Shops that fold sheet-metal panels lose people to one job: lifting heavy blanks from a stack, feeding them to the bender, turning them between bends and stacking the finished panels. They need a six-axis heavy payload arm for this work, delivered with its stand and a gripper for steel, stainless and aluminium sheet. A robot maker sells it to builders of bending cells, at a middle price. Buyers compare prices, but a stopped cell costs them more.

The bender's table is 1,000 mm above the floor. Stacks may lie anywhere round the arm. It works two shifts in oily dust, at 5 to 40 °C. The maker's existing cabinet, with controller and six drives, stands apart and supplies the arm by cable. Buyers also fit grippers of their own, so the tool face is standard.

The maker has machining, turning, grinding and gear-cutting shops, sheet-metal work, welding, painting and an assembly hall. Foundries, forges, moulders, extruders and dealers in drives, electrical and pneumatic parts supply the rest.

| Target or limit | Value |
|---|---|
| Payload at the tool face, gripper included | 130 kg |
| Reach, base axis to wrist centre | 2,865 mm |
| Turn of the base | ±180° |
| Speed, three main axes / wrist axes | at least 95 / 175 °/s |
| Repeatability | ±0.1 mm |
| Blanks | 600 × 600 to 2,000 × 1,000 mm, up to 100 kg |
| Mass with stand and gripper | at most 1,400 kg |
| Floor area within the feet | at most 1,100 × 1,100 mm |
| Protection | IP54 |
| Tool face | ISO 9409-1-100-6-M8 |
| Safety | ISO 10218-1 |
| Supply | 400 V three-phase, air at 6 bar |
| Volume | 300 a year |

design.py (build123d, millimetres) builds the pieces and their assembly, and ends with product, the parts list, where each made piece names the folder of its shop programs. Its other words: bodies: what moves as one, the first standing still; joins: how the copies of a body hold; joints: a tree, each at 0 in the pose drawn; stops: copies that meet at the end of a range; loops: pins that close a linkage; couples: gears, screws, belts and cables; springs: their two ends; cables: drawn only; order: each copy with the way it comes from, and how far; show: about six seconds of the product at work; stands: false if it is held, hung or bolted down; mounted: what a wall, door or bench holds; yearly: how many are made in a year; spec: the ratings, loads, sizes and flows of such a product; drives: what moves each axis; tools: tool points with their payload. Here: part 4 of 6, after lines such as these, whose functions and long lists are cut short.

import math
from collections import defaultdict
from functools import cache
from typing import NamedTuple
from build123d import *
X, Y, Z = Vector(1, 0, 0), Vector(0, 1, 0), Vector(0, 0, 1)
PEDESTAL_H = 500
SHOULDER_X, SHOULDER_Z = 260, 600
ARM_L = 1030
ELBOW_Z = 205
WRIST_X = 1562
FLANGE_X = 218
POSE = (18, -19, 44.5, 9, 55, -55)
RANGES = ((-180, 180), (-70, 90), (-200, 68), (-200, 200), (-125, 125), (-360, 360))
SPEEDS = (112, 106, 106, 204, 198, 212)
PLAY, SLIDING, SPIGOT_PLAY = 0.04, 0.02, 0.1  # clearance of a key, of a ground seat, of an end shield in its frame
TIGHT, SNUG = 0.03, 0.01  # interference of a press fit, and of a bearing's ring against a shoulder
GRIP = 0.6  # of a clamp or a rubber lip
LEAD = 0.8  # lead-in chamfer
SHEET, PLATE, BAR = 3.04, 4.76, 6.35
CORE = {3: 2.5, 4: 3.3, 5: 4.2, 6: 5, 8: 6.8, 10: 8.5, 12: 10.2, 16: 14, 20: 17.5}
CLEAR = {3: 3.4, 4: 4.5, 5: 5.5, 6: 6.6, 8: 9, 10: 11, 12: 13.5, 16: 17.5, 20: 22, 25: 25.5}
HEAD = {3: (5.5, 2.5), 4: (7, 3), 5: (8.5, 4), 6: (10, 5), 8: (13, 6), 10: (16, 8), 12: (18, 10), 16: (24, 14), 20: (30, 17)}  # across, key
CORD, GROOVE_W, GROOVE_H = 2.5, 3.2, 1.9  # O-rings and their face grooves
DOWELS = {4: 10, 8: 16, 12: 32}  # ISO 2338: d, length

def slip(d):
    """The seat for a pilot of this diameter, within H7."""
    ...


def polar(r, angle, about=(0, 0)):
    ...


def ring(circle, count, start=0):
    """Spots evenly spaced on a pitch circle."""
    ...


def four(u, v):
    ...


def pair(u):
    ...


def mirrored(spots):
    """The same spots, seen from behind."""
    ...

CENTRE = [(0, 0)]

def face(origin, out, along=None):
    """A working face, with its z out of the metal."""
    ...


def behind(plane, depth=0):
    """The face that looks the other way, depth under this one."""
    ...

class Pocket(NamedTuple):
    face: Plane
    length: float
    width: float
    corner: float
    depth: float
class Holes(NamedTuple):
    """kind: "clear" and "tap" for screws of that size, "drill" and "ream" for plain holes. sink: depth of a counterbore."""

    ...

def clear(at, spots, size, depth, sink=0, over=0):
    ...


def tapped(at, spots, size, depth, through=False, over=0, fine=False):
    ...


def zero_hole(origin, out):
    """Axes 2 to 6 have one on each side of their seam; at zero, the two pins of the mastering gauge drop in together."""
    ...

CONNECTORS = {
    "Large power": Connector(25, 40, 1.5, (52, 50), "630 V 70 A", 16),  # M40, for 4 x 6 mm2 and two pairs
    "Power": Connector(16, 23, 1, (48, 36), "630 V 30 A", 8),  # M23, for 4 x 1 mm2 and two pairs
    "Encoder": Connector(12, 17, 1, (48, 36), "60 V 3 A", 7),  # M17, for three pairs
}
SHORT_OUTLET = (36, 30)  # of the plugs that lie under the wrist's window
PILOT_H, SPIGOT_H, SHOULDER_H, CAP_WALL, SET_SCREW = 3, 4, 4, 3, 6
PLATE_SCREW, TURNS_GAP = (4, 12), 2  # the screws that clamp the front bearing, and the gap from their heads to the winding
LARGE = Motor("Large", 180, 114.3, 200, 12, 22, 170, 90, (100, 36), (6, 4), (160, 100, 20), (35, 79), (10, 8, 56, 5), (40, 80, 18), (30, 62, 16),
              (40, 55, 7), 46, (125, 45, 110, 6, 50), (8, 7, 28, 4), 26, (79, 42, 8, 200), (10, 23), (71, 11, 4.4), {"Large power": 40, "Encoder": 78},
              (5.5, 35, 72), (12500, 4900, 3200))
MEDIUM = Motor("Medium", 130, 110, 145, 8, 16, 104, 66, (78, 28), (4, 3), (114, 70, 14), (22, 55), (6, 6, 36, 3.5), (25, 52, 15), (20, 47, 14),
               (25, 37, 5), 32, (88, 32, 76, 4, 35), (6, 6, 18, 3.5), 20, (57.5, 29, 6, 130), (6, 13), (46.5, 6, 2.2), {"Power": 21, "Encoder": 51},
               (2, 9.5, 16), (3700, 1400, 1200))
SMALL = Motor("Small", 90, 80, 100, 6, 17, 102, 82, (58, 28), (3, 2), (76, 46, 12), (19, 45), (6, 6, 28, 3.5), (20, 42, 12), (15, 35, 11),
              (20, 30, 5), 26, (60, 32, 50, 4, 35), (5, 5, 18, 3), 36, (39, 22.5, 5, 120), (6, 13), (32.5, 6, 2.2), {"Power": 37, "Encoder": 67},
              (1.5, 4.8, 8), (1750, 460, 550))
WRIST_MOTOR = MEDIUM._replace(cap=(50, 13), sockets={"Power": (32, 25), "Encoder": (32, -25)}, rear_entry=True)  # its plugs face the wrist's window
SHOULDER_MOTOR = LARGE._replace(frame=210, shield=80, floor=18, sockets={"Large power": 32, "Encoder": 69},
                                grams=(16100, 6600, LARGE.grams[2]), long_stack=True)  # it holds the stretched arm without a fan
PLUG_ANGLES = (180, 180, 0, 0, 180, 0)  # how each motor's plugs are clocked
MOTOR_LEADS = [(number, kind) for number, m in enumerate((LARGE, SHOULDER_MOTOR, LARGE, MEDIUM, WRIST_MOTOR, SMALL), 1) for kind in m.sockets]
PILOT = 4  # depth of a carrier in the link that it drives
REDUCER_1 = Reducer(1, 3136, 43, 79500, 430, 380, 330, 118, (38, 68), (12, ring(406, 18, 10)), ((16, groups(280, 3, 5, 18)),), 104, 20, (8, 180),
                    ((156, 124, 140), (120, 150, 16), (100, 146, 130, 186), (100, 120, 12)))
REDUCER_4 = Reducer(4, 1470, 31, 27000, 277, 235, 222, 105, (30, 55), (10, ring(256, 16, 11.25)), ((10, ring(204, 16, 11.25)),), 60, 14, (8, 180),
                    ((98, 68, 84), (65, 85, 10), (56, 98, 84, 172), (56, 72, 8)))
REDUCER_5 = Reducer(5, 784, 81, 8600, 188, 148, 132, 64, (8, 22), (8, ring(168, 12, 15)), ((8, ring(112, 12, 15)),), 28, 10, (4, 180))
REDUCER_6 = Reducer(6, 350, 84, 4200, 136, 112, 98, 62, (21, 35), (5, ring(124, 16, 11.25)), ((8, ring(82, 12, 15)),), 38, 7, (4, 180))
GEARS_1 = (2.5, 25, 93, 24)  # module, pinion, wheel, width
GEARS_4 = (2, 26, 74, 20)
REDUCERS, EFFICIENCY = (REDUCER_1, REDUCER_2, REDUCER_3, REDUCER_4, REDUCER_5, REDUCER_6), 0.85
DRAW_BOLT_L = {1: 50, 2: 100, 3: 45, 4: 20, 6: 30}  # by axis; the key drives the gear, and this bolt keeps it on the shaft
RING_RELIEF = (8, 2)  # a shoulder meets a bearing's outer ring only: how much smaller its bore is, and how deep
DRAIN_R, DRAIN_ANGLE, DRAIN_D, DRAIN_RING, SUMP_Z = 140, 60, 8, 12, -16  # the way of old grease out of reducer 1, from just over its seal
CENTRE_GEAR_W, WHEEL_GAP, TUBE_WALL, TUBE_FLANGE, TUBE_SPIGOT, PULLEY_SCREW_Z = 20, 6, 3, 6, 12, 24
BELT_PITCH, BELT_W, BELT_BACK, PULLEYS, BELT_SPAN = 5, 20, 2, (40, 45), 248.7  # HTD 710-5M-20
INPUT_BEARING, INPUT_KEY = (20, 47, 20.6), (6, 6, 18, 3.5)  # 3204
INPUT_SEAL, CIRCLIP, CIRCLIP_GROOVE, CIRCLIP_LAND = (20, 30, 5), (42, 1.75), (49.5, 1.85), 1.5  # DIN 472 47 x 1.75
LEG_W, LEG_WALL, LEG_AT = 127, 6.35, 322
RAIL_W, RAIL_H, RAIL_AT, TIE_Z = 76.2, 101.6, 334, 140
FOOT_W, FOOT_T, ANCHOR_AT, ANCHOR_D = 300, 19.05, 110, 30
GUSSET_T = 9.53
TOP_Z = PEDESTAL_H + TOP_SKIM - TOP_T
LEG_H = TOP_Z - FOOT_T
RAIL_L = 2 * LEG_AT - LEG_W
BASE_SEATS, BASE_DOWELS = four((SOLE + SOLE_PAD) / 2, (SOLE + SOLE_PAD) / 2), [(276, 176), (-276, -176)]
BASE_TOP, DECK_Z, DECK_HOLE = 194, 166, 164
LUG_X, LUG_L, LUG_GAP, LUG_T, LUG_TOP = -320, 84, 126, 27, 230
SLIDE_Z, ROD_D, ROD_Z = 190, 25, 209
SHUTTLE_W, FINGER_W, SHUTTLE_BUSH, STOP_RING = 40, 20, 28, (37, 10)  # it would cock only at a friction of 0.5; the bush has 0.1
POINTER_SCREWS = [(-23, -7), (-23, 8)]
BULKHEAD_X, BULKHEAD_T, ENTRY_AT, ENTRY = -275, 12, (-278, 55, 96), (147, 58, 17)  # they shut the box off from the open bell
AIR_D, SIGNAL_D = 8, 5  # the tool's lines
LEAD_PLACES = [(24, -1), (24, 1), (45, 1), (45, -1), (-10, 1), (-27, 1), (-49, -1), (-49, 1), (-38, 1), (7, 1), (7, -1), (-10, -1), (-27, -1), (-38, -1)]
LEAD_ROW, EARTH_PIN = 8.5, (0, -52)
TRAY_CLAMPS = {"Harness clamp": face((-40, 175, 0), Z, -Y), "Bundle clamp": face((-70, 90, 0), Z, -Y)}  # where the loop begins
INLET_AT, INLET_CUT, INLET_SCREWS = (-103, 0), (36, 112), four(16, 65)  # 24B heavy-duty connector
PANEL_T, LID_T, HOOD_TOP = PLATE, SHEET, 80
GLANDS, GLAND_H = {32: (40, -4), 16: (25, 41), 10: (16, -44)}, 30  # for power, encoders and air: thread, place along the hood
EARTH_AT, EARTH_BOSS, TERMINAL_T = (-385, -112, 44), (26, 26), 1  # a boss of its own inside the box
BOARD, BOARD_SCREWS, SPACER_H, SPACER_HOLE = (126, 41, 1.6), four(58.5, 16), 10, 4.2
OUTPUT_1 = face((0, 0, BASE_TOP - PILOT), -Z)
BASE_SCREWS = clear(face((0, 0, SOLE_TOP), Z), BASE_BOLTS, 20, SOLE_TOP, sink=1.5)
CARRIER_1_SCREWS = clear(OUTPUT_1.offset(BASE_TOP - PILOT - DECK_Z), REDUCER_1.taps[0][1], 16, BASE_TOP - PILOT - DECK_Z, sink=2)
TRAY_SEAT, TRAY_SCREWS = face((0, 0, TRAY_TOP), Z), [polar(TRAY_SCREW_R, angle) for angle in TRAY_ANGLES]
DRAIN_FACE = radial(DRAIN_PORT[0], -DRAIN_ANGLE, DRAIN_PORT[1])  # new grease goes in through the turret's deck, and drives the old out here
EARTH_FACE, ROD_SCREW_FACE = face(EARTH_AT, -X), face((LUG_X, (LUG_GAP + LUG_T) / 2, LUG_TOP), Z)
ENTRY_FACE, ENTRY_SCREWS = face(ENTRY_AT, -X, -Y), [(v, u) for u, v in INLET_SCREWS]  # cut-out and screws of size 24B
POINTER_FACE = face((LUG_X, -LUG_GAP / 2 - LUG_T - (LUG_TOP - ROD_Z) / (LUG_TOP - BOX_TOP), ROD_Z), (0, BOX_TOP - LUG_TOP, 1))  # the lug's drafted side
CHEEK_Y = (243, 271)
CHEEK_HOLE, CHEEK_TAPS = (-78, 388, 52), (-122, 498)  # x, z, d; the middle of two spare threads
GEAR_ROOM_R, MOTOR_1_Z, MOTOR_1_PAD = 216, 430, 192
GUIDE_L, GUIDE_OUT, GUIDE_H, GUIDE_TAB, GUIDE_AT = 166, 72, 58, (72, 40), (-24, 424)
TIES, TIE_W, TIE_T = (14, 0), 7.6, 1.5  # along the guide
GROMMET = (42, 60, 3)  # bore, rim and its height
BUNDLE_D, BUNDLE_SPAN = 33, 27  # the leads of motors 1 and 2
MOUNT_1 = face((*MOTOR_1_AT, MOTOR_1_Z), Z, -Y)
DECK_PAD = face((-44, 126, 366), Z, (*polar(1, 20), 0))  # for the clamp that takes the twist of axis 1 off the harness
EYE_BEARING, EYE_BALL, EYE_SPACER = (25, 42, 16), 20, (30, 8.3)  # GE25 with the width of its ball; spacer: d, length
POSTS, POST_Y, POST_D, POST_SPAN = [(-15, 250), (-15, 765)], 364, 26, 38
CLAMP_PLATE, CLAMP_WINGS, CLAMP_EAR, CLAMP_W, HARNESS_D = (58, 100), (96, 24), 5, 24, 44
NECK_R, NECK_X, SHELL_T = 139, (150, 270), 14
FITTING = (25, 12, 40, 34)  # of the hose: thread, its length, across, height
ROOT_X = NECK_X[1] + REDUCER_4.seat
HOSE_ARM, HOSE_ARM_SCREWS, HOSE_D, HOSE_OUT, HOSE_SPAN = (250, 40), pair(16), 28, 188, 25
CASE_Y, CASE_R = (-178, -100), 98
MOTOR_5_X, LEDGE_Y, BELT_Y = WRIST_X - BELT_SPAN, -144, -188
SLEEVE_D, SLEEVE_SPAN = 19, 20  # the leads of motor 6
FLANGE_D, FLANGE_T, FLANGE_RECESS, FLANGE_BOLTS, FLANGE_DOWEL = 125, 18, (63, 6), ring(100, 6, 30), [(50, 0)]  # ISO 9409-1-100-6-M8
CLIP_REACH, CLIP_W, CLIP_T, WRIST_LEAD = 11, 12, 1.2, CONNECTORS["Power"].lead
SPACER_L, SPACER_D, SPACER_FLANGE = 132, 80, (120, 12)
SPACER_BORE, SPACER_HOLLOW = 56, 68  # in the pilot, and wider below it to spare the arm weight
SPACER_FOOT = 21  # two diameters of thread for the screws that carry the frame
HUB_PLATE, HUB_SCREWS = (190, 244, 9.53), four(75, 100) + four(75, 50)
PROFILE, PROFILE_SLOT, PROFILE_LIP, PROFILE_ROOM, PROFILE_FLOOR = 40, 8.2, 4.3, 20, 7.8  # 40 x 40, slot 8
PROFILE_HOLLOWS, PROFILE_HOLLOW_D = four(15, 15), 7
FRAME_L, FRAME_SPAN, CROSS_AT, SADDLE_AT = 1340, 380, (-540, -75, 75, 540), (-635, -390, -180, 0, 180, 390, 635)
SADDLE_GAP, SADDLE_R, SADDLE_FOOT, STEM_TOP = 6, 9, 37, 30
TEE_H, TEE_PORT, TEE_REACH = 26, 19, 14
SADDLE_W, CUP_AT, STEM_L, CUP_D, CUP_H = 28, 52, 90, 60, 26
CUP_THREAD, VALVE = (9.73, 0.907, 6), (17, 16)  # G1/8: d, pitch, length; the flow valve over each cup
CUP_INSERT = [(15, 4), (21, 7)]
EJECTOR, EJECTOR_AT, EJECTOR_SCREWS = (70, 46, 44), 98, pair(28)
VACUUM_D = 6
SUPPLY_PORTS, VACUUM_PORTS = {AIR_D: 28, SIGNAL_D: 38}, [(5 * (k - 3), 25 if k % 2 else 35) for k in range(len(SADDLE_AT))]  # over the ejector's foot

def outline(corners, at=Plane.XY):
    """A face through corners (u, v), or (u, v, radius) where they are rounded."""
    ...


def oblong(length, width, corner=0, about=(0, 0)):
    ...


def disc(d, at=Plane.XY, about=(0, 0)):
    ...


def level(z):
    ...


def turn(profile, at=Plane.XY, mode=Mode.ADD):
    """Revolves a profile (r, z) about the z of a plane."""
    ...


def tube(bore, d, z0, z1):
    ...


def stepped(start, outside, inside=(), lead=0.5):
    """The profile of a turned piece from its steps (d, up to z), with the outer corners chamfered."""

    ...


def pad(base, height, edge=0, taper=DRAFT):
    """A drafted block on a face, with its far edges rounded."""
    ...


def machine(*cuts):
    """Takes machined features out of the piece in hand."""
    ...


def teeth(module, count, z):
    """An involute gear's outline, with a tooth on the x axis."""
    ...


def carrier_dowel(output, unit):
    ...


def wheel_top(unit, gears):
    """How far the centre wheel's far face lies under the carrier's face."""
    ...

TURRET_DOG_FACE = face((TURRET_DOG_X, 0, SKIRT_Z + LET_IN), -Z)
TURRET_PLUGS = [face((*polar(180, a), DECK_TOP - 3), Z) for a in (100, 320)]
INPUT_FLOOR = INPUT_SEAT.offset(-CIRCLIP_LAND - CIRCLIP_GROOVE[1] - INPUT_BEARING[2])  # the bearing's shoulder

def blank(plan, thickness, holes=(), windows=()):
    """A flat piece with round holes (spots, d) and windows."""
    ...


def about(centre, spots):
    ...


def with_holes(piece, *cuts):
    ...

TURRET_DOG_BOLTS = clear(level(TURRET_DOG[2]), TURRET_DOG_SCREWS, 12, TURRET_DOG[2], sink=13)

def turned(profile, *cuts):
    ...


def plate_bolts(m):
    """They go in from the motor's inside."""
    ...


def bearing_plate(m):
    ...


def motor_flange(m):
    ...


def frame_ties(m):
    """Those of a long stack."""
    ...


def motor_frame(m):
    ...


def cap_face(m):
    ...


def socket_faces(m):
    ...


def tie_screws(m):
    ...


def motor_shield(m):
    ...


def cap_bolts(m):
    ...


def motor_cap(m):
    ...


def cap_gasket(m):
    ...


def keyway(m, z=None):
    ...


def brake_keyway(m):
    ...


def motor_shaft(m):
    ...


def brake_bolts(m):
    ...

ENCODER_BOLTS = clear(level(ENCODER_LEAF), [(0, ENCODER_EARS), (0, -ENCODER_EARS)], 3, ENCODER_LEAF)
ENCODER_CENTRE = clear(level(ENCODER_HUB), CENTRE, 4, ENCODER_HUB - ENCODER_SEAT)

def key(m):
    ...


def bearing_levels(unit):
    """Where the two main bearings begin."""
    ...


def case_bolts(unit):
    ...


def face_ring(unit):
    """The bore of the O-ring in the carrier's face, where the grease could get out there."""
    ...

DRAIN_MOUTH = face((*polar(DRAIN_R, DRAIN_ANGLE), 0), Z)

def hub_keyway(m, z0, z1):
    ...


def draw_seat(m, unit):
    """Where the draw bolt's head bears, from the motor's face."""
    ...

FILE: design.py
def wheel_taps(unit):
    return tapped(behind(level(-unit.length - WHEEL_GAP)), ring(unit.hollow[0][2], 6), 6, 15)


def centre_gear(unit, gears):
    (d, seat, _), bearing, (guard, *_), _ = unit.hollow
    top, inner = -wheel_top(unit, gears) - 2, CENTRE_GEAR_W - unit.length
    outside = [(bearing[0], top), (seat, -unit.length - WHEEL_GAP), (d, inner - 1), (seat, inner), (bearing[0], inner + bearing[2])]
    return turned(stepped(top - bearing[2], outside, [(guard + 3, inner + bearing[2])]), wheel_taps(unit))


def wheel_profile(unit, gears):
    module, _, count, width = gears
    return stepped(0, [(module * (count + 2), width)], [(unit.hollow[0][1] + SLIDING, width)])


def wheel_bolts(unit, gears):
    return clear(level(gears[3]), ring(unit.hollow[0][2], 6), 6, gears[3], sink=gears[3] - 13)


def centre_wheel(unit, gears):
    with BuildPart() as wheel:
        turn(wheel_profile(unit, gears))
        extrude(teeth(gears[0], gears[2], 0), gears[3], mode=Mode.INTERSECT)
        machine(wheel_bolts(unit, gears))
    return wheel.part


def pinion_end(unit):
    """From the motor's face to the pinion's far end."""
    return (MOTOR_1_Z - BASE_TOP + PILOT if unit is REDUCER_1 else ROOT_X - NECK_X[0]) - unit.length - WHEEL_GAP + 1


def washer_recess(m, unit):
    """Diameter and floor of a pinion's recess; it clears the keyway."""
    return math.ceil(2 * m.key_top) + 2, draw_seat(m, unit) - m.draw[0]


def washer_profile(m, unit):
    """It draws the pinion onto the shaft's shoulder, and stays clear of the shaft's end"""
    size = m.draw[0]
    return stepped(0, [(washer_recess(m, unit)[0] - 1, size)], [(CLEAR[size], size)], 0)


def pinion_profile(m, unit, gears):
    module, count, _, width = gears
    end, (recess, floor) = pinion_end(unit), washer_recess(m, unit)
    return stepped(SHOULDER_H, [(m.hub, end - width - 2), (module * (count + 2), end)], [(m.shaft[0], floor), (recess, end)])


def pinion(m, unit, gears):
    end = pinion_end(unit)
    with BuildPart() as gear:
        turn(pinion_profile(m, unit, gears))
        extrude(teeth(gears[0], gears[1], 0), end, mode=Mode.INTERSECT)
        hub_keyway(m, SHOULDER_H, end)
    return gear.part


def guard_profile(unit):
    """A spigot centres it in the carrier's bore; the seal's track is hardened."""
    d, flange, _, length = unit.hollow[2]
    return stepped(-length, [(d, -TUBE_SPIGOT), (unit.bore - SLIDING, 0), (flange, TUBE_FLANGE)], [(d - 2 * TUBE_WALL, TUBE_FLANGE)], LEAD)


def tube_bushing(unit):
    """Keeps the leads off the rim of a guard tube; z runs out of the tube's end."""
    outside = unit.hollow[2][0] / 2 - 0.5
    bore = outside + 0.5 - TUBE_WALL
    return turned([(bore - 2.5, -14), (bore - 0.5, -14), (bore + 0.04, -12), (bore + 0.04, 0), (outside, 0), (outside, 4), (bore - 2.5, 4, 4)])


def guard_bolts(unit):
    return clear(level(TUBE_FLANGE), ring(unit.hollow[2][2], 4, 45), 6, TUBE_FLANGE)


def pulley_r(count):
    return count * BELT_PITCH / 2 / math.pi - 0.57


PULLEY_Z = LEDGE_Y - BELT_Y - BELT_W / 2 - 1  # where the teeth begin, in the frame of motor 5
INPUT_END = MEDIUM._replace(shaft=(INPUT_BEARING[0], 0), key=INPUT_KEY)
INPUT_KEYWAY = Pocket(face((-INPUT_BEARING[0] / 2, 0, BELT_Y - CASE_Y[1] - REDUCER_5.seat), -X, Z), INPUT_KEY[2], INPUT_KEY[0], INPUT_KEY[0] / 2, INPUT_KEY[3])
PULLEY_SCREW = tapped(face((MEDIUM.hub / 2, 0, PULLEY_SCREW_Z), X), CENTRE, SET_SCREW, SET_SCREW + 1, True)
INPUT_SCREW = tapped(face((pulley_r(PULLEYS[1]), 0, LEDGE_Y - BELT_Y), X), CENTRE, SET_SCREW, pulley_r(PULLEYS[1]) - INPUT_END.key_top + 1, True)


def pulley(count, end, body, screw):
    """HTD teeth with one flange; the two pulleys have theirs on opposite sides, so the belt is kept and still slides on."""
    r = pulley_r(count)
    with BuildPart() as wheel:
        with BuildSketch(level(PULLEY_Z)):
            Circle(r)
            with PolarLocations(r - 0.6, count):
                Circle(1.55, mode=Mode.SUBTRACT)
        extrude(amount=BELT_W + 2)
        turn(body)
        turn(tube(0, end.shaft[0], 0, 80), mode=Mode.SUBTRACT)
        hub_keyway(end, 0, 80)
        machine(screw)
    return wheel.part


def make_motor_pulley():
    hub = stepped(SHOULDER_H, [(MEDIUM.hub, PULLEY_Z - 1), (2 * pulley_r(PULLEYS[0]) + 6, PULLEY_Z)], lead=0)
    return pulley(PULLEYS[0], MEDIUM, hub, PULLEY_SCREW)


def make_input_pulley():
    return pulley(PULLEYS[1], INPUT_END, tube(0, 2 * pulley_r(PULLEYS[1]) + 6, PULLEY_Z + BELT_W + 2, PULLEY_Z + BELT_W + 3), INPUT_SCREW)


def make_circlip():
    with BuildPart() as clip:
        turn(tube(CIRCLIP[0], CIRCLIP_GROOVE[0], 0, CIRCLIP[1]))
        extrude(outline(oblong(20, 10, 0, (CIRCLIP[0] / 2, 0))), CIRCLIP[1], mode=Mode.SUBTRACT)
    return clip.part


def make_input_key():
    return key(INPUT_END)


def make_belt():
    with BuildPart() as belt:
        for grow, mode in ((BELT_BACK, Mode.ADD), (0, Mode.SUBTRACT)):
            a, b = (pulley_r(count) + grow for count in PULLEYS)
            lean = 90 + math.degrees(math.asin((b - a) / BELT_SPAN))
            with BuildSketch() as loop:
                with BuildLine():
                    ends = [[polar(r, way * lean, (x, 0)) for way in (1, -1)] for r, x in ((a, 0), (b, BELT_SPAN))]
                    ThreePointArc(ends[0][0], (-a, 0), ends[0][1])
                    Line(ends[0][1], ends[1][1])
                    ThreePointArc(ends[1][1], (BELT_SPAN + b, 0), ends[1][0])
                    Line(ends[1][0], ends[0][0])
                make_face()
            extrude(loop.sketch, BELT_W / 2, both=True, mode=mode)
    return belt.part


def make_input_shaft_5():
    """In the reducer's frame."""
    zero = CASE_Y[1] + REDUCER_5.seat
    shoulder = INPUT_FLOOR.origin.Y + INPUT_BEARING[2]
    steps = [(INPUT_BEARING[0] - SLIDING, INPUT_FLOOR.origin.Y - zero), (INPUT_BEARING[0] + SNUG, shoulder - zero), (REDUCER_5.bore - 2, 16 - REDUCER_5.length)]
    return turned(stepped(BELT_Y - BELT_W / 2 - 2 - zero, steps), INPUT_KEYWAY)


# ================================================================ tool flange and suction frame
FLANGE = stepped(-FLANGE_T - PILOT, [(FLANGE_D, 0)], [(slip(REDUCER_6.carrier), -FLANGE_T), (0, -FLANGE_RECESS[1]), (FLANGE_RECESS[0], 0)], LEAD)
FLANGE_SCREWS = clear(level(0), REDUCER_6.taps[0][1], 8, FLANGE_T, sink=9)
FLANGE_CUTS = [FLANGE_SCREWS, tapped(level(0), FLANGE_BOLTS, 8, 10.5), Holes(level(0), FLANGE_DOWEL, "ream", 8 + SNUG, 11), carrier_dowel(level(-FLANGE_T), REDUCER_6)]
FLANGE_JIG = [zero_hole((-FLANGE_D / 2, 0, -FLANGE_T / 2), -X)]
SPACER = stepped(-PLATE - 4, [(FLANGE_RECESS[0] - PLAY, 0), SPACER_FLANGE, (SPACER_D, SPACER_L - SPACER_FOOT), (SPACER_FLANGE[0], SPACER_L)],
                 [(SPACER_BORE, SPACER_FLANGE[1]), (SPACER_HOLLOW, SPACER_L)], LEAD)
SPACER_SCREWS = clear(level(SPACER_FLANGE[1]), FLANGE_BOLTS, 8, SPACER_FLANGE[1])
SPACER_CUTS = [SPACER_SCREWS._replace(face=behind(level(0))), Holes(behind(level(0)), FLANGE_DOWEL, "ream", 8 - TIGHT, SPACER_FLANGE[1], True),
               tapped(level(SPACER_L), FLANGE_BOLTS, 10, SPACER_FOOT, True)]
HUB_FLAT = (oblong(*HUB_PLATE[:2], 15), HUB_PLATE[2], [(CENTRE, SPACER_HOLLOW), (FLANGE_BOLTS, CLEAR[10])])
HUB_BOLTS = clear(level(HUB_PLATE[2]), FLANGE_BOLTS, 10, HUB_PLATE[2])
HUB_CLAMPS = clear(behind(level(0)), HUB_SCREWS, 6, HUB_PLATE[2])
HUB_TAPS = tapped(behind(level(0)), [spot for way in (1, -1) for spot in about((0, way * EJECTOR_AT), EJECTOR_SCREWS)], 5, HUB_PLATE[2], True)
RAIL_SCREWS = clear(face((PROFILE / 2, 0, 0), X, Z), [(x, 0) for x in CROSS_AT], 8, PROFILE, sink=13)  # the heads bear on the core
CROSS_L = FRAME_SPAN - PROFILE
CROSS_TAPS = [tapped(face((0, 0, way * CROSS_L / 2), Z * way), CENTRE, 8, 24) for way in (1, -1)]


def make_tool_flange():
    return turned(FLANGE, *FLANGE_CUTS, *FLANGE_JIG)


def make_tool_spacer():
    return turned(SPACER, *SPACER_CUTS)


def make_hub_plate():
    return with_holes(blank(*HUB_FLAT), HUB_TAPS, HUB_CLAMPS)


def profile_plan():
    half, gap, room = PROFILE / 2, PROFILE_SLOT / 2, PROFILE_ROOM / 2
    groove = [(half, gap), (half - PROFILE_LIP, gap), (half - PROFILE_LIP, room), (half - PROFILE_LIP - 3, room), (PROFILE_FLOOR, PROFILE_FLOOR - 2.7)]
    quarter = [*[(u, -v) for u, v in groove], *groove[::-1], (half, half, 3)]
    return [(*(round(n, 3) for n in tuple(Vector(c[:2]).rotate(Axis.Z, 90 * k))[:2]), *c[2:]) for k in range(4) for c in quarter]


def slotted_bar(length, *cuts):
    with BuildPart() as bar:
        extrude(outline(profile_plan()), length / 2, both=True)
        extrude(disc(CORE[8]), length / 2, both=True, mode=Mode.SUBTRACT)
        for spot in PROFILE_HOLLOWS:
            extrude(disc(PROFILE_HOLLOW_D, about=spot), length / 2, both=True, mode=Mode.SUBTRACT)
        machine(*cuts)
    return bar.part


def make_frame_rail():
    return slotted_bar(FRAME_L, RAIL_SCREWS)


def make_cross_bar():
    return slotted_bar(CROSS_L, *CROSS_TAPS)


SLOT_NUT_TAP = tapped(level(0), CENTRE, 6, 6, True)


def make_slot_nut():
    with BuildPart() as nut:
        extrude(outline([(7.5, 0), (7.5, -3), (5, -6), (-5, -6), (-7.5, -3), (-7.5, 0)], Plane.YZ), 10, both=True)
        machine(SLOT_NUT_TAP)
    return nut.part


def make_rail_cap():
    with BuildPart() as cap:
        extrude(outline(oblong(PROFILE, PROFILE, 3)), 4)
        extrude(disc(CORE[8] + 0.09), -10)
    return cap.part


def make_cup_stem():
    """A sprung stem with its hose nipple; z = 0 is the collar that bears on the saddle."""
    end, (thread_d, _, length) = STEM_L - VALVE[1], CUP_THREAD
    return turned(stepped(-STEM_TOP, [(8, -20), (12, 0), (20, 6), (14, 34), (10, end - 4), (14, end), (thread_d, end + length)], [(4, end + length)]))


def make_flow_valve():
    """It shuts when its cup is bare, so the others keep their vacuum; z = 0 is its seat on the cup. The ball is left off"""
    (d, height), (thread_d, _, length) = VALVE, CUP_THREAD
    return turned(stepped(-height, [(d, 0), (thread_d, length)], [(thread_d, length + 2 - height), (4, length)]))


def push_in_fitting(*ways):
    """It sits on a stem's nipple; z runs up from the nipple's end, and a tube leaves along each of the ways."""
    ports = [face((0, 0, TEE_PORT), way) for way in ways]
    with BuildPart() as fitting:
        turn(stepped(-8, [(13, TEE_H)], lead=1))
        for port in ports:
            extrude(disc(11, port), TEE_REACH)
        turn(stepped(-8, [(8 - 0.09, 0), (7, TEE_H - 3)], lead=0), mode=Mode.SUBTRACT)
        for port in ports:
            extrude(disc(VACUUM_D, port), TEE_REACH, mode=Mode.SUBTRACT)
    return fitting.part


def make_cup_insert():
    return turned(stepped(0, CUP_INSERT, [(CUP_THREAD[0], CUP_INSERT[-1][1])], 0))


def make_suction_cup():
    """It is vulcanised round its insert, and hangs on the insert's flange."""
    r, ((neck, step), (flange, end)) = CUP_D / 2, CUP_INSERT
    bellows = [(13, 0), (15, 6), (r - 7, 9), (r - 6, 12), (r - 13, 16), (r, CUP_H - 1), (r - 1, CUP_H), (r - 16, 17), (r - 10, 11), (12, 8)]
    return turned([(neck / 2, 0), *bellows, (flange / 2, end), (flange / 2, step), (neck / 2, step)])


EJECTOR_BOLTS = clear(level(8), EJECTOR_SCREWS, 5, 8)


def supply_port(d, end):
    return face((end * (EJECTOR[0] / 2 - 13), 0, SUPPLY_PORTS[d]), X * end)


def vacuum_port(k):
    return face((VACUUM_PORTS[k][0], -EJECTOR[1] / 2, VACUUM_PORTS[k][1]), -Y)

def make_ejector():
    """Suction valve, ejector, non-return valve and vacuum switch for one rail; a blow-off valve feeds air in behind the non-return valve, to let the sheet go."""
    with BuildPart() as unit:
        extrude(outline(oblong(*EJECTOR[:2], 3)), 8)
        extrude(outline(oblong(EJECTOR[0] - 26, EJECTOR[1], 3)), EJECTOR[2])
        extrude(disc(18, level(EJECTOR[2]), (0, 8)), 16)
        machine(EJECTOR_BOLTS, *[Holes(at, CENTRE, "drill", d, 5) for d in SUPPLY_PORTS for at in (supply_port(d, 1), supply_port(d, -1))])
        machine(*[Holes(vacuum_port(k), CENTRE, "drill", VACUUM_D, 5) for k in range(len(VACUUM_PORTS))])
    return unit.part


# ================================================================ standard parts
def cap_screw(size, length):
    across, hexagon = HEAD[size]
    tip = min(0.6, 0.12 * size)
    with BuildPart() as screw:
        turn([(0, -length), (size / 2 - tip, -length), (size / 2, tip - length), (size / 2, 0), (across / 2, 0), (across / 2, 0.9 * size), (across * 0.44, size), (0, size)])
        with BuildSketch(level(size)):
            RegularPolygon(hexagon / 2, 6, major_radius=False)
        extrude(amount=-0.55 * size, mode=Mode.SUBTRACT)
    return screw.part


def set_screw(size, length):
    with BuildPart() as screw:
        turn([(0, -length), (size * 0.35, -length), (size / 2, 0.15 * size - length), (size / 2, 0), (0, 0)])
        with BuildSketch():
            RegularPolygon(size / 4, 6, major_radius=False)
        extrude(amount=-0.45 * size, mode=Mode.SUBTRACT)
    return screw.part


def nut(size, across, height):
    with BuildPart() as piece:
        with BuildSketch():
            RegularPolygon(across / 2, 6, major_radius=False)
            Circle(size / 2, mode=Mode.SUBTRACT)
        extrude(amount=height)
    return piece.part


def dowel(d, length):
    return turned(stepped(0, [(d, length)], lead=d / 10))


def o_ring(bore):
    with BuildPart() as piece:
        Torus((bore + CORD) / 2, CORD / 2)
    return piece.part


def raceway(bore, d, width, play=0):
    r, near, far = (bore + 0.32 * (d - bore)) / 2 + play, width / 3 + play, 2 * width / 3 - play
    return [(r, 0.3), (r, near), (r - 0.8, near), (r - 0.8, far), (r, far), (r, width - 0.3)]


def inner_ring(bore, d, width, proud=0):
    line = raceway(bore, d, width)
    return turned([(bore / 2, -proud), (line[0][0], -proud), *line[1:-1], (line[0][0], width + proud), (bore / 2, width + proud)])


def outer_ring(bore, d, width):
    """With the balls and shields."""
    land = d / 2 - 0.16 * (d - bore)
    return turned([(land, 0.3), (land, 0), (d / 2, 0), (d / 2, width), (land, width), (land, width - 0.3), *raceway(bore, d, width, 0.03)[::-1]])


def lip_seal(shaft, seat, width):
    bore, d = shaft - GRIP, seat + 0.2
    return turned([(bore / 2, 0), (d / 2, 0), (d / 2, width), (d / 2 - 1.5, width), (d / 2 - 1.5, 1.5), (bore / 2 + 1.5, 1.5), (bore / 2 + 1.5, width - 1), (bore / 2, width - 1)])


def saddle_clamp(d, span, size):
    """A two-bolt clamp; the hose runs along y, 4 over its seat."""
    with BuildPart() as clamp:
        extrude(outline(oblong(2 * span + 2 * size + 4, CLAMP_W, 4)), CLAMP_EAR)
        extrude(outline([(d / 2 + 4, 0), (d / 2 + 4, d + 8, d / 2 + 4), (-d / 2 - 4, d + 8, d / 2 + 4), (-d / 2 - 4, 0)], Plane.XZ), CLAMP_W / 2, both=True)
        extrude(disc(d - GRIP, Plane.XZ, (0, d / 2 + 4)), CLAMP_W / 2, both=True, mode=Mode.SUBTRACT)
        machine(clear(level(CLAMP_EAR), pair(span), size, CLAMP_EAR))
    return clamp.part


def make_hose_fitting():
    size, length, across, height = FITTING
    return turned(stepped(-length, [(size, 0), (across, height - 14), (across - 4, height)], [(size - 3, height)], 1))


def make_conduit_nut():
    return nut(FITTING[0], 32, 6)


def make_lead_clip():
    """A P-clip; the lead runs along y."""
    r = (WRIST_LEAD - GRIP) / 2 + CLIP_T
    with BuildPart() as clip:
        extrude(outline([(-CLIP_REACH, 0), (5, 0), (5, 2 * CLIP_T), (-CLIP_REACH, 2 * CLIP_T)], Plane.XZ), CLIP_W / 2, both=True)
        extrude(disc(2 * r, Plane.XZ, (-CLIP_REACH, r + 0.1)), CLIP_W / 2, both=True)
        extrude(disc(WRIST_LEAD - GRIP, Plane.XZ, (-CLIP_REACH, r + 0.1)), CLIP_W / 2, both=True, mode=Mode.SUBTRACT)
        machine(CLIP_SCREW)
    return clip.part


CLIP_SCREW = clear(level(2 * CLIP_T), CENTRE, 5, 2 * CLIP_T)


def make_cable_tie():
    """In the guide's frame: round the harness, through a slot and under the wall's edge."""
    across = HARNESS_D - GRIP
    loop = lambda t: [(GUIDE_H + t, GUIDE_OUT + t, 0.01 + t), (GUIDE_H - across - t, GUIDE_OUT + t, 0.01 + t),
                      *[(y, GUIDE_OUT - SHEET - across - t, across / 2 + t) for y in (GUIDE_H - across - t, GUIDE_H + t)]]
    with BuildPart() as tie:
        extrude(outline(loop(TIE_T), Plane.YZ), TIE_W / 2, both=True)
        extrude(outline([corner[:2] if k < 2 else corner for k, corner in enumerate(loop(0))], Plane.YZ), TIE_W / 2, both=True, mode=Mode.SUBTRACT)
    return tie.part


def make_grommet():
    bore, rim, height = GROMMET
    return turned(stepped(CHEEK_Y[0] - CHEEK_Y[1], [(CHEEK_HOLE[2] + 2, 0), (rim, height)], [(bore, height)], 1))


def make_ring_terminal():
    with BuildPart() as terminal:
        extrude([disc(12), outline(oblong(14, 6, 0, (9, 0)))], TERMINAL_T)
        extrude(disc(6.5, face((14, 0, 3.25), X)), 10)
        extrude(disc(6.4), TERMINAL_T, mode=Mode.SUBTRACT)
    return terminal.part


def make_standoff():
    return turned(stepped(0, [(SPACER_HOLE + 3 * TIGHT, LID_T), (SPACER_HOLE - PLAY, SPACER_H)], [(0, 1.5), (3, SPACER_H)], 0))


INLET_BOLTS = clear(level(5), INLET_SCREWS, 4, 5)


def make_inlet_housing():
    """Bulkhead housing with its inserts and locking lever."""
    with BuildPart() as housing:
        extrude(outline(oblong(44, 142, 4)), 5)
        extrude(outline(oblong(43, 120, 5)), 28)
        extrude(outline(oblong(35, 112, 3), level(28)), 8)
        extrude(outline([(21.5, -52), (27, -52), (27, 52), (21.5, 52)], level(12)), 10)
        machine(INLET_BOLTS)
    return housing.part


HOOD_TAPS = [tapped(level(HOOD_TOP), [(0, v)], size, HOOD_TOP - 36, True, fine=True) for size, v in GLANDS.values()]


def make_inlet_hood():
    with BuildPart() as hood:
        add(pad(outline(oblong(43, 120, 5), level(28)), HOOD_TOP - 28, 2, 1))
        size, v = GLANDS[max(GLANDS)]
        add(pad(disc(size + 10, level(HOOD_TOP), (0, v)), -36, 3))
        extrude(outline(oblong(35, 112, 3), level(28)), 8, mode=Mode.SUBTRACT)
        machine(*HOOD_TAPS)
    return hood.part


def gland(d):
    """As tightened on its cable."""
    size = GLANDS[d][0]
    with BuildPart() as body:
        add(nut(size, size + 4, 6))
        turn(stepped(-8, [(size, 9), (size + 3, GLAND_H - 5), (size - 2, GLAND_H)], [(d - GRIP, GLAND_H)], 1))
    return body.part


ENTRY_BOLTS = clear(level(ENTRY[2]), ENTRY_SCREWS, 4, ENTRY[2])
ENTRY_LEADS = [*(CONNECTORS[kind].lead for _, kind in MOTOR_LEADS), AIR_D, SIGNAL_D]
ENTRY_SPOTS = [(place, row * LEAD_ROW) for place, row in LEAD_PLACES]


def make_cable_entry():
    return blank(oblong(*ENTRY[:2], 5), ENTRY[2], [(ENTRY_SCREWS, CLEAR[4]), *[([spot], d - GRIP) for spot, d in zip(ENTRY_SPOTS, ENTRY_LEADS)]])


# ================================================================ the sizes of each family
def make_large_motor_flange():
    return motor_flange(LARGE)


def make_large_bearing_plate():
    return bearing_plate(LARGE)


def make_large_motor_frame():
    return motor_frame(LARGE)


def make_large_motor_shield():
    return motor_shield(LARGE)


def make_large_motor_cap():
    return motor_cap(LARGE)


def make_large_motor_shaft():
    return motor_shaft(LARGE)


def make_large_cap_gasket():
    return cap_gasket(LARGE)


def make_shoulder_motor_frame():
    return motor_frame(SHOULDER_MOTOR)


def make_shoulder_motor_shield():
    return motor_shield(SHOULDER_MOTOR)


def make_shoulder_motor_shaft():
    return motor_shaft(SHOULDER_MOTOR)


def make_medium_motor_flange():
    return motor_flange(MEDIUM)


def make_medium_bearing_plate():
    return bearing_plate(MEDIUM)


def make_medium_motor_frame():
    return motor_frame(MEDIUM)


def make_medium_motor_shield():
    return motor_shield(MEDIUM)


def make_medium_motor_cap():
    return motor_cap(MEDIUM)


def make_medium_motor_shaft():
    return motor_shaft(MEDIUM)


def make_medium_cap_gasket():
    return cap_gasket(MEDIUM)


def make_wrist_motor_shield():
    return motor_shield(WRIST_MOTOR)


def make_wrist_motor_cap():
    return motor_cap(WRIST_MOTOR)


def make_small_motor_flange():
    return motor_flange(SMALL)


def make_small_bearing_plate():
    return bearing_plate(SMALL)


def make_small_motor_frame():
    return motor_frame(SMALL)


def make_small_motor_shield():
    return motor_shield(SMALL)


def make_small_motor_cap():
    return motor_cap(SMALL)


def make_small_motor_shaft():
    return motor_shaft(SMALL)


def make_small_cap_gasket():
    return cap_gasket(SMALL)


def make_pinion_1():
    return pinion(LARGE, REDUCER_1, GEARS_1)


def make_draw_washer_1():
    return turned(washer_profile(LARGE, REDUCER_1))


def make_centre_wheel_1():
    return centre_wheel(REDUCER_1, GEARS_1)


def make_guard_tube_1():
    return turned(guard_profile(REDUCER_1), guard_bolts(REDUCER_1))


def make_pinion_4():
    return pinion(MEDIUM, REDUCER_4, GEARS_4)


def make_draw_washer_4():
    return turned(washer_profile(MEDIUM, REDUCER_4))


def make_centre_wheel_4():
    return centre_wheel(REDUCER_4, GEARS_4)


def make_guard_tube_4():
    return turned(guard_profile(REDUCER_4), guard_bolts(REDUCER_4))


# ================================================================ assembly
# Screws are of class 12.9 and set in thread locker, which also seals those that pass through a wall
BASE = Pos(0, 0, PEDESTAL_H) * Rot(Z=180)
TURRET = BASE * Rot(Z=POSE[0])
ARM = TURRET * Pos(SHOULDER_X, 0, SHOULDER_Z) * Rot(Y=POSE[1])
ELBOW = ARM * Pos(0, 0, ARM_L) * Rot(Y=POSE[2])
FOREARM = ELBOW * Pos(0, 0, ELBOW_Z) * Rot(X=POSE[3])
SWING = FOREARM * Pos(WRIST_X, 0, 0) * Rot(Y=POSE[4])
TOOL = SWING * face((FLANGE_X, 0, 0), X, -Y).location * Rot(Z=POSE[5])
LINKS = {"base": BASE, "turret": TURRET, "lower arm": ARM, "elbow": ELBOW, "forearm": FOREARM, "swing": SWING, "tool": TOOL}
FLIP = Rot(X=180)

PLACES, BODIES, ORDER, JOINS, JOINTS, COUPLES, DRIVES = defaultdict(list), defaultdict(list), [], [], [], [], []


def spot_of(place, at=(0, 0, 0)):
    return [round(n, 4) for n in (place * Pos(at)).position]


def way_of(place, way=Z):
    return [round(n, 7) for n in (place * Pos(way)).position - place.position]


def new(piece, body, place):
    """A further copy of a piece; gives its name."""
    PLACES[piece].append(place)
    BODIES[body].append(name := f"{piece}-{len(PLACES[piece])}")
    return name


def placed(piece, shape):
    return [place * shape for place in PLACES[piece]]


class Bench:
    """A run of assembly steps. With a name, it is a group that is built aside."""

    def __init__(self, name=None):
        self.name, self.steps = name, [] if name else ORDER

    def step(self, copies, way=None, travel=0):
        self.steps.append({"put": copies, **({"from": way, "travel": travel} if self.steps else {})})
        return copies

    def put(self, piece, body, place, way=Z, travel=100, join=None):
        """One copy, coming from a way of its own frame. join: (copy, kind)."""
        (name,) = self.step([new(piece, body, place)], way_of(place, way), travel)
        if join:
            JOINS.append([name, *join])
        return name

    def several(self, piece, body, places, way=Z, travel=100):
        return self.step([new(piece, body, place) for place in places], way_of(places[0], way), travel)

    def screws(self, body, frame, holes, length, kind="Screw", aside=None):
        """aside: the face's axes along which each is brought in from the rim, where something stands over it."""
        piece, travel = f"{kind} M{holes.size}x{length}", length + holes.sink + 2
        places = [frame * holes.face.location * Pos(*spot, -holes.sink) for spot in holes.spots]
        if not aside:
            return self.several(piece, body, places, Z, travel)
        for place, spot in zip(places, holes.spots):
            self.steps.append({"put": [new(piece, body, place)], "path": [way_of(place, Z * travel), way_of(place, Vector(spot[0] * aside[0], spot[1] * aside[1]).normalized() * 220)]})

    def bearing(self, name, inner, outer, place, way, travel, shaft=None, seat=None):
        rings = self.step([new(f"Bearing {name} inner ring", inner, place), new(f"Bearing {name} outer ring", outer, place)], way_of(place, way), travel)
        JOINS.extend([ring_, other, "press"] for ring_, other in zip(rings, (shaft, seat)) if other)
        return rings

    def o_ring(self, bore, body, groove, travel=110):
        return self.put(f"O ring {bore:g}", body, groove * Pos(0, 0, CORD / 2 - GROOVE_H), Z, travel)

    def dowel(self, d, body, place, seat):
        """Pressed into a face by half its length."""
        self.put(f"Dowel {d}", body, place * Pos(0, 0, -DOWELS[d] / 2), Z, DOWELS[d], (seat, "press"))

    def take(self, group, way, travel):
        ORDER.append({"group": group.name, "steps": group.steps})
        self.step(["@" + group.name], way, travel)

    def plugs(self, body, faces):
        for at in faces:
            self.put("Grease plug", body, LINKS[body] * at.location * Pos(0, 0, -1), Z, 20)


def hinge(name, on, moves, place, way=Z, **more):
    JOINTS.append({"name": name, "type": "hinge", "on": on, "moves": moves, "at": spot_of(place), "axis": way_of(place, way), **more})


def axis(number, on, moves, place, way):
    hinge(f"axis {number}", on, moves, place, way, range=[limit - POSE[number - 1] for limit in RANGES[number - 1]])


BEARINGS = {"6208": LARGE.front, "6206": LARGE.rear, "6205": MEDIUM.front, "6204": MEDIUM.rear, "6004": SMALL.front, "6202": SMALL.rear,
            "6824": REDUCER_1.hollow[1], "6813": REDUCER_4.hollow[1], "3204": INPUT_BEARING, "GE25": EYE_BEARING}
BEARING_NAMES = {sizes: name for name, sizes in BEARINGS.items()}
PLUG_ENDS, MOTORS = {}, {}


def socket_places(number, m, at):
    return {kind: at * seat.location * Rot(Z=PLUG_ANGLES[number - 1]) for kind, seat in socket_faces(m).items()}


def build_motor(number, m, body, at, ratio, spin=Location()):
    """Builds a motor on a bench of its own, up to the key in its shaft. spin: how far its rotor is turned."""
    bench, turning, size = Bench(f"motor {number}"), f"rotor {number}", m.name
    shaft = bench.put(f"{m.stack_name} motor shaft", turning, at * spin)
    front = at * Pos(0, 0, -m.flange - SPIGOT_H)
    bench.put(f"{size} bearing plate", body, front * Pos(0, 0, -SHEET), Z, 130)
    _, outer = bench.bearing(BEARING_NAMES[m.front], turning, body, front, Z, 130, shaft)
    seal = bench.put(f"Lip seal {m.seal[0]}", body, front * Pos(0, 0, m.front[2] + 0.5), Z, 110)
    flange = bench.put(f"{size} motor flange", body, at, Z, 130, (seal, "press"))
    JOINS.append([outer, flange, "press"])
    bench.screws(body, at, plate_bolts(m), PLATE_SCREW[1])  # before the rotor covers them
    stack = bench.put(f"{m.stack_name} rotor", turning, at, -Z, m.frame + m.shield + 40, (shaft, "press"))
    seat = at * Pos(0, 0, m.joint + SPIGOT_H - m.rear[2])
    bench.bearing(BEARING_NAMES[m.rear], turning, body, seat, -Z, 130, shaft)
    bench.put(f"{size} brake key", turning, at * spin * brake_keyway(m).face.offset(-m.brake_key[3]).location, Z, 20, (shaft, "press"))
    bench.o_ring(m.stator[0], body, at * behind(level(-m.flange)).location, m.frame + m.shield + 40)
    shell = Bench(f"stator {number}")
    frame = shell.put(f"{m.stack_name} motor frame", body, at)
    winding = shell.put(f"{m.stack_name} stator", body, at, -Z, m.frame, (frame, "press"))  # shrunk into the warmed frame
    bench.take(shell, way_of(at, -Z), m.frame + m.shield + 40)
    if m.long_stack:
        bench.screws(body, at, frame_ties(m), m.tie[3])
    bench.put(f"{size} wave washer", body, seat * FLIP, Z, 130)
    shield, cap, rear = Bench(f"shield {number}"), Bench(f"cap {number}"), at * cap_face(m).location
    shield.put(f"{m.shield_name} motor shield", body, at)
    shield.o_ring(m.stator[0], body, at * Pos(0, 0, m.joint))
    cap.put(f"{m.rear_name} motor cap", body, rear)
    cap.put(f"{size} cap gasket", body, at * Pos(0, 0, m.end) * FLIP, -Z, 40)
    for kind, place in socket_places(number, m, at).items():  # they are wired before the cap goes on, so the motor is run and phased on its bench
        (cap if m.rear_entry else shield).put(f"{kind} socket", body, place, Z, 30)
    bench.take(shield, way_of(at, -Z), m.shield + 40)
    bench.screws(body, at, tie_screws(m), m.shield_tie_length)
    floor = at * Pos(0, 0, m.joint - m.floor) * FLIP
    _, disc_ = bench.step([new(f"{size} brake", body, floor), new(f"{size} brake disc", turning, at * spin * at.inverse() * floor)], way_of(floor), m.shield + 20)
    bench.screws(body, floor, brake_bolts(m), m.brake[4])
    back = floor * Pos(0, 0, m.brake[1])
    JOINS.append([disc_, shaft, "press"])
    bench.step([new("Encoder", body, back), new("Encoder disc", turning, back)], way_of(back), 40)
    bench.screws(turning, back, ENCODER_CENTRE, 12)
    bench.screws(body, back, ENCODER_BOLTS, 6)
    bench.take(cap, way_of(rear), 40)
    bench.screws(body, rear, cap_bolts(m), m.rim + 8)
    bench.put(f"{size} key", turning, at * spin * keyway(m).face.offset(-m.key[3]).location, Z, 20, (shaft, "press"))
    hinge(turning, body, turning, at)
    MOTORS[number] = (m, body, at)
    given, borne = m.rating[1] * ratio * EFFICIENCY, REDUCERS[number - 1].rated
    DRIVES.append({"joint": f"axis {number}", "by": [winding, stack], "rated": round(min(given, borne)), "peak": round(min(3 * given, 2.5 * borne)), "speed": SPEEDS[number - 1], "brake": True})
    return bench


def on_shaft(bench, m, unit, piece, at):
    """Keys a gear to a motor's shaft, and draws it tight."""
    body, size, seat = f"rotor {unit.axis}", m.draw[0], at * Pos(0, 0, draw_seat(m, unit))
    name = bench.put(piece, body, at, Z, m.shaft[1] + 10)
    if unit.hollow:
        bench.put(f"Draw washer {unit.axis}", body, seat * Pos(0, 0, -size), Z, 30)
    bench.put(f"Screw M{size}x{DRAW_BOLT_L[unit.axis]}", body, seat, Z, DRAW_BOLT_L[unit.axis] + 15)
    return name


def connect(bench, number, m, body, at):
    """The plugs of a motor."""
    for kind, place in socket_places(number, m, at).items():
        bench.put(f"{kind} short plug" if m.rear_entry else f"{kind} plug", body, place, Z, 30)
        height, length = SHORT_OUTLET if m.rear_entry else CONNECTORS[kind].outlet
        PLUG_ENDS[number, kind] = (body, place * face((length, 0, height), X).location)


def mount_motor(bench, number, m, body, at, motor, length, travel):
    motor.o_ring(m.pilot, body, at)
    bench.take(motor, way_of(at, -Z), travel)
    bench.screws(body, at, clear(behind(level(-m.flange)), m.mounts, m.screw, m.flange), length)
    connect(bench, number, m, body, at)


def fit_reducer(bench, unit, case, carrier, at, output):
    """Sets a reducer into its seat. at, output: where its case and its carrier lie. Gives the carrier's name."""
    n = unit.axis
    parts = [new(f"Reducer {n} case", case, at), new(f"Reducer {n} carrier", carrier, output), new(f"Reducer {n} seal", case, at),
             *[new(f"Reducer {n} main bearing", case, at * Pos(0, 0, z)) for z in bearing_levels(unit)]]
    group = Bench(f"reducer {n}")
    group.step(parts)
    group.o_ring(unit.body, case, at * behind(level(-unit.seat)).location)
    if face_ring(unit):
        group.o_ring(face_ring(unit), carrier, at)
    group.dowel(unit.dowel[0], case, at * behind(level(-unit.seat)).location * Pos(unit.case_dowel[0]), parts[0])
    group.dowel(unit.dowel[0], carrier, output * Pos(unit.carrier_dowel[0]), parts[1])
    bench.take(group, way_of(at), unit.length + 30)
    return parts[1]


def gear_train(bench, unit, gears, case, carrier, housing, at):
    """Seal, bearings, centre gear and wheel of a hollow axis."""
    n, (_, bearing, _, seal), top = unit.axis, unit.hollow, wheel_top(unit, gears) + 2
    turning, name = f"centre gear {n}", BEARING_NAMES[bearing]
    bench.put(f"Lip seal {seal[0]}", case, at * Pos(0, 0, -top - bearing[2] - RING_RELIEF[1] - 1 - seal[2]), Z, 140, (housing, "press"))
    group = Bench(turning)
    sleeve = group.put(f"Reducer {n} centre gear", turning, at)
    seat = at * behind(level(-unit.length - WHEEL_GAP)).location
    wheel = group.put(f"Centre wheel {n}", turning, seat, Z, 50)
    group.screws(turning, seat, wheel_bolts(unit, gears), 25)
    _, outer = group.bearing(name, turning, case, at * Pos(0, 0, -top - bearing[2]), -Z, 30, sleeve)
    group.bearing(name, turning, carrier, at * Pos(0, 0, CENTRE_GEAR_W - unit.length), Z, 30, sleeve)
    JOINS.append([outer, housing, "press"])
    bench.take(group, way_of(at), 140)
    hinge(turning, case, turning, at)
    return sleeve, wheel, seat


def fit_guard(bench, unit, body, output):
    group = Bench(f"guard {unit.axis}")
    tube_ = group.put(f"Guard tube {unit.axis}", body, output)
    group.put(f"Tube bushing {unit.axis}", body, output * behind(level(-unit.hollow[2][3])).location, Z, 30, (tube_, "press"))
    if unit is REDUCER_1:  # the slack loop leans on the lower rim too
        group.put("Tube bushing 1", body, output * Pos(0, 0, TUBE_FLANGE), Z, 30, (tube_, "press"))
    bench.take(group, way_of(output), 220)
    bench.screws(body, output, guard_bolts(unit), 16)


def in_mesh(at, wheel, gears):
    """Turns a motor's rotor so that its pinion's teeth stand in the wheel's gaps."""
    toward = lambda a, b: (lambda p: math.degrees(math.atan2(p.Y, p.X)))((a.inverse() * b).position)
    _, pinion_teeth, wheel_teeth, _ = gears
    angle = toward(at, wheel) - (toward(wheel, at) * wheel_teeth + 180) / pinion_teeth
    return Rot(Z=angle % (360 / pinion_teeth))


def couple(follows, drive, ratio, between, **more):
    COUPLES.append({"follows": follows, "drive": drive, "ratio": ratio, "between": between, **more})


SADDLES = {"Harness clamp": (HARNESS_D, POST_SPAN, 8), "Bundle clamp": (BUNDLE_D, BUNDLE_SPAN, 6), "Hose clamp": (HOSE_D, HOSE_SPAN, 6), "Sleeve clamp": (SLEEVE_D, SLEEVE_SPAN, 5)}
CLAMPS, BREAKS = {}, {}


def clamp_on(bench, name, piece, body, place, length):
    d, span, size = SADDLES[piece]
    bench.put(piece, body, place, Z, 30)
    bench.screws(body, place, clear(level(CLAMP_EAR), pair(span), size, CLAMP_EAR), length)
    CLAMPS[name] = (body, place * face((0, 0, d / 2 + 4), Y).location)


def build_pedestal(line):
    corners = four(LEG_AT, LEG_AT)
    feet = line.several("Pedestal foot", "base", [Pos(spot) for spot in corners])
    legs = line.several("Pedestal leg", "base", [Pos(*spot, FOOT_T) for spot in corners])
    JOINS.extend([leg, foot, "weld"] for leg, foot in zip(legs, feet))  # all are MAG fillet welds
    for z in (TIE_Z, TOP_Z - RAIL_H / 2):
        places = [Rot(Z=90 * k) * Plane((RAIL_L / 2, RAIL_AT, z), -Y, -X).location for k in range(4)]
        bars = line.step([new("Pedestal rail", "base", place) for place in places], [0, 0, 1], LEG_H)
        JOINS.extend([bar, legs[(k + j) % 4], "weld"] for k, bar in enumerate(bars) for j in (0, 1))
    for k, (leg, foot) in enumerate(zip(legs, feet)):
        for out in (X, Y):
            place = Rot(Z=90 * k) * Plane((LEG_AT, LEG_AT, FOOT_T), out, out.cross(Z)).location * Pos(LEG_W / 2, 0, -GUSSET_T / 2)
            JOINS.append([line.put("Pedestal gusset", "base", place, X, 100, (leg, "weld")), foot, "weld"])
    top = line.put("Pedestal top", "base", Pos(0, 0, TOP_Z))
    JOINS.extend([top, other, "weld"] for other in legs + bars)
    for spot in BASE_DOWELS:
        line.dowel(12, "base", BASE * Pos(spot), top)
    return feet


def fit_tray(column):
    """The harness is clamped to it at its length marks, untwisted for axis 1 at zero, and fed through tube and bulkhead as the tray goes on."""
    bench, top = Bench("harness tray"), BASE * TRAY_SEAT.location
    bench.put("Harness tray", "base", top * Pos(0, 0, -SHEET))
    for piece, at in TRAY_CLAMPS.items():
        (_, span, size), place = SADDLES[piece], top * at.location
        clamp_on(bench, ("tray", piece), piece, "base", place, 16)
        bench.several(f"Nut M{size}", "base", [place * Pos(*hole, -SHEET) * FLIP for hole in pair(span)], Z, 15)
    column.take(bench, way_of(top, -Z), 100)
    column.screws("base", BASE, clear(behind(TRAY_SEAT, SHEET), mirrored(TRAY_SCREWS), 6, SHEET), 12)

def build_column(line):
    """Axis 1: the turret is built upside down, and the base is bolted on last."""
    bench, unit, at = Bench("column"), REDUCER_1, TURRET * OUTPUT_1.location
    turret = bench.put("Turret", "turret", TURRET)
    sleeve, wheel, seat = gear_train(bench, unit, GEARS_1, "turret", "base", turret, at)
    carrier = fit_reducer(bench, unit, "turret", "base", at, BASE * OUTPUT_1.location)
    bench.screws("turret", at, case_bolts(unit), 50, "Painted screw")
    dog = TURRET * TURRET_DOG_FACE.location
    bench.put("Turret dog", "turret", dog, Z, 30)
    bench.screws("turret", dog, TURRET_DOG_BOLTS, 35)
    fit_guard(bench, unit, "base", BASE * OUTPUT_1.location)
    bench.o_ring(DRAIN_RING, "base", BASE * OUTPUT_1.location * DRAIN_MOUTH.location)
    bench.put("Base", "base", BASE, -Z, 120)
    bench.screws("base", BASE, CARRIER_1_SCREWS, 50)
    fit_tray(bench)
    line.take(bench, [0, 0, 1], 100)
    line.screws("base", BASE, BASE_SCREWS, 60, aside=(1, 1))
    line.plugs("turret", TURRET_PLUGS)
    line.plugs("base", [DRAIN_FACE])
    clamp_on(line, "deck", "Harness clamp", "turret", TURRET * DECK_PAD.location, 16)  # before the balancer covers it

    place = TURRET * MOUNT_1.location * FLIP
    spin = in_mesh(place, seat, GEARS_1)
    motor = build_motor(1, LARGE, "turret", place, unit.ratio * GEARS_1[2] / GEARS_1[1], spin)
    gear = on_shaft(motor, LARGE, unit, "Pinion 1", place * spin)
    mount_motor(line, 1, LARGE, "turret", place, motor, 40, 140)
    axis(1, "base", "turret", BASE, Z)
    couple("centre gear 1", "axis 1", unit.ratio, [sleeve, carrier], unit=True)
    couple("rotor 1", "centre gear 1", -GEARS_1[2] / GEARS_1[1], [gear, wheel])

    # The shuttle lets axis 1 pass 180 degrees each way before its dog is stopped.
    rod = BASE * face((LUG_X, 0, ROD_Z), -Y).location
    rings = [line.put("Stop ring", "base", rod * Pos(0, 0, z), Y, 60) for z in (-LUG_GAP / 2, LUG_GAP / 2 - STOP_RING[1])]
    bench, middle = Bench("shuttle"), rod * Pos(0, 0, -SHUTTLE_W / 2)
    shuttle = bench.put("Stop shuttle", "shuttle", middle)
    bench.put("Shuttle bush", "shuttle", middle, Z, 50, (shuttle, "press"))
    line.take(bench, way_of(rod, -X), 120)
    line.put("Stop rod", "base", rod * Pos(0, 0, -LUG_GAP / 2 - LUG_T), Z, 200)
    line.put("Set screw M6x6", "base", BASE * ROD_SCREW_FACE.offset(ROD_Z + (ROD_D - SLIDING) / 2 + SET_SCREW - LUG_TOP).location, Z, 15)
    line.put("Zero pointer", "base", BASE * POINTER_FACE.location, Z, 20)
    line.screws("base", BASE * POINTER_FACE.location, clear(level(PLATE), POINTER_SCREWS, 5, PLATE), 12, "Painted screw")
    free = (LUG_GAP - SHUTTLE_W) / 2 - STOP_RING[1]
    JOINTS.append({"name": "shuttle", "type": "slide", "on": "base", "moves": "shuttle", "at": spot_of(rod), "axis": way_of(rod), "range": [-free, free]})
    return [{"joint": "shuttle", "at": way * free, "between": [shuttle, ring_]} for way, ring_ in zip((-1, 1), rings)]
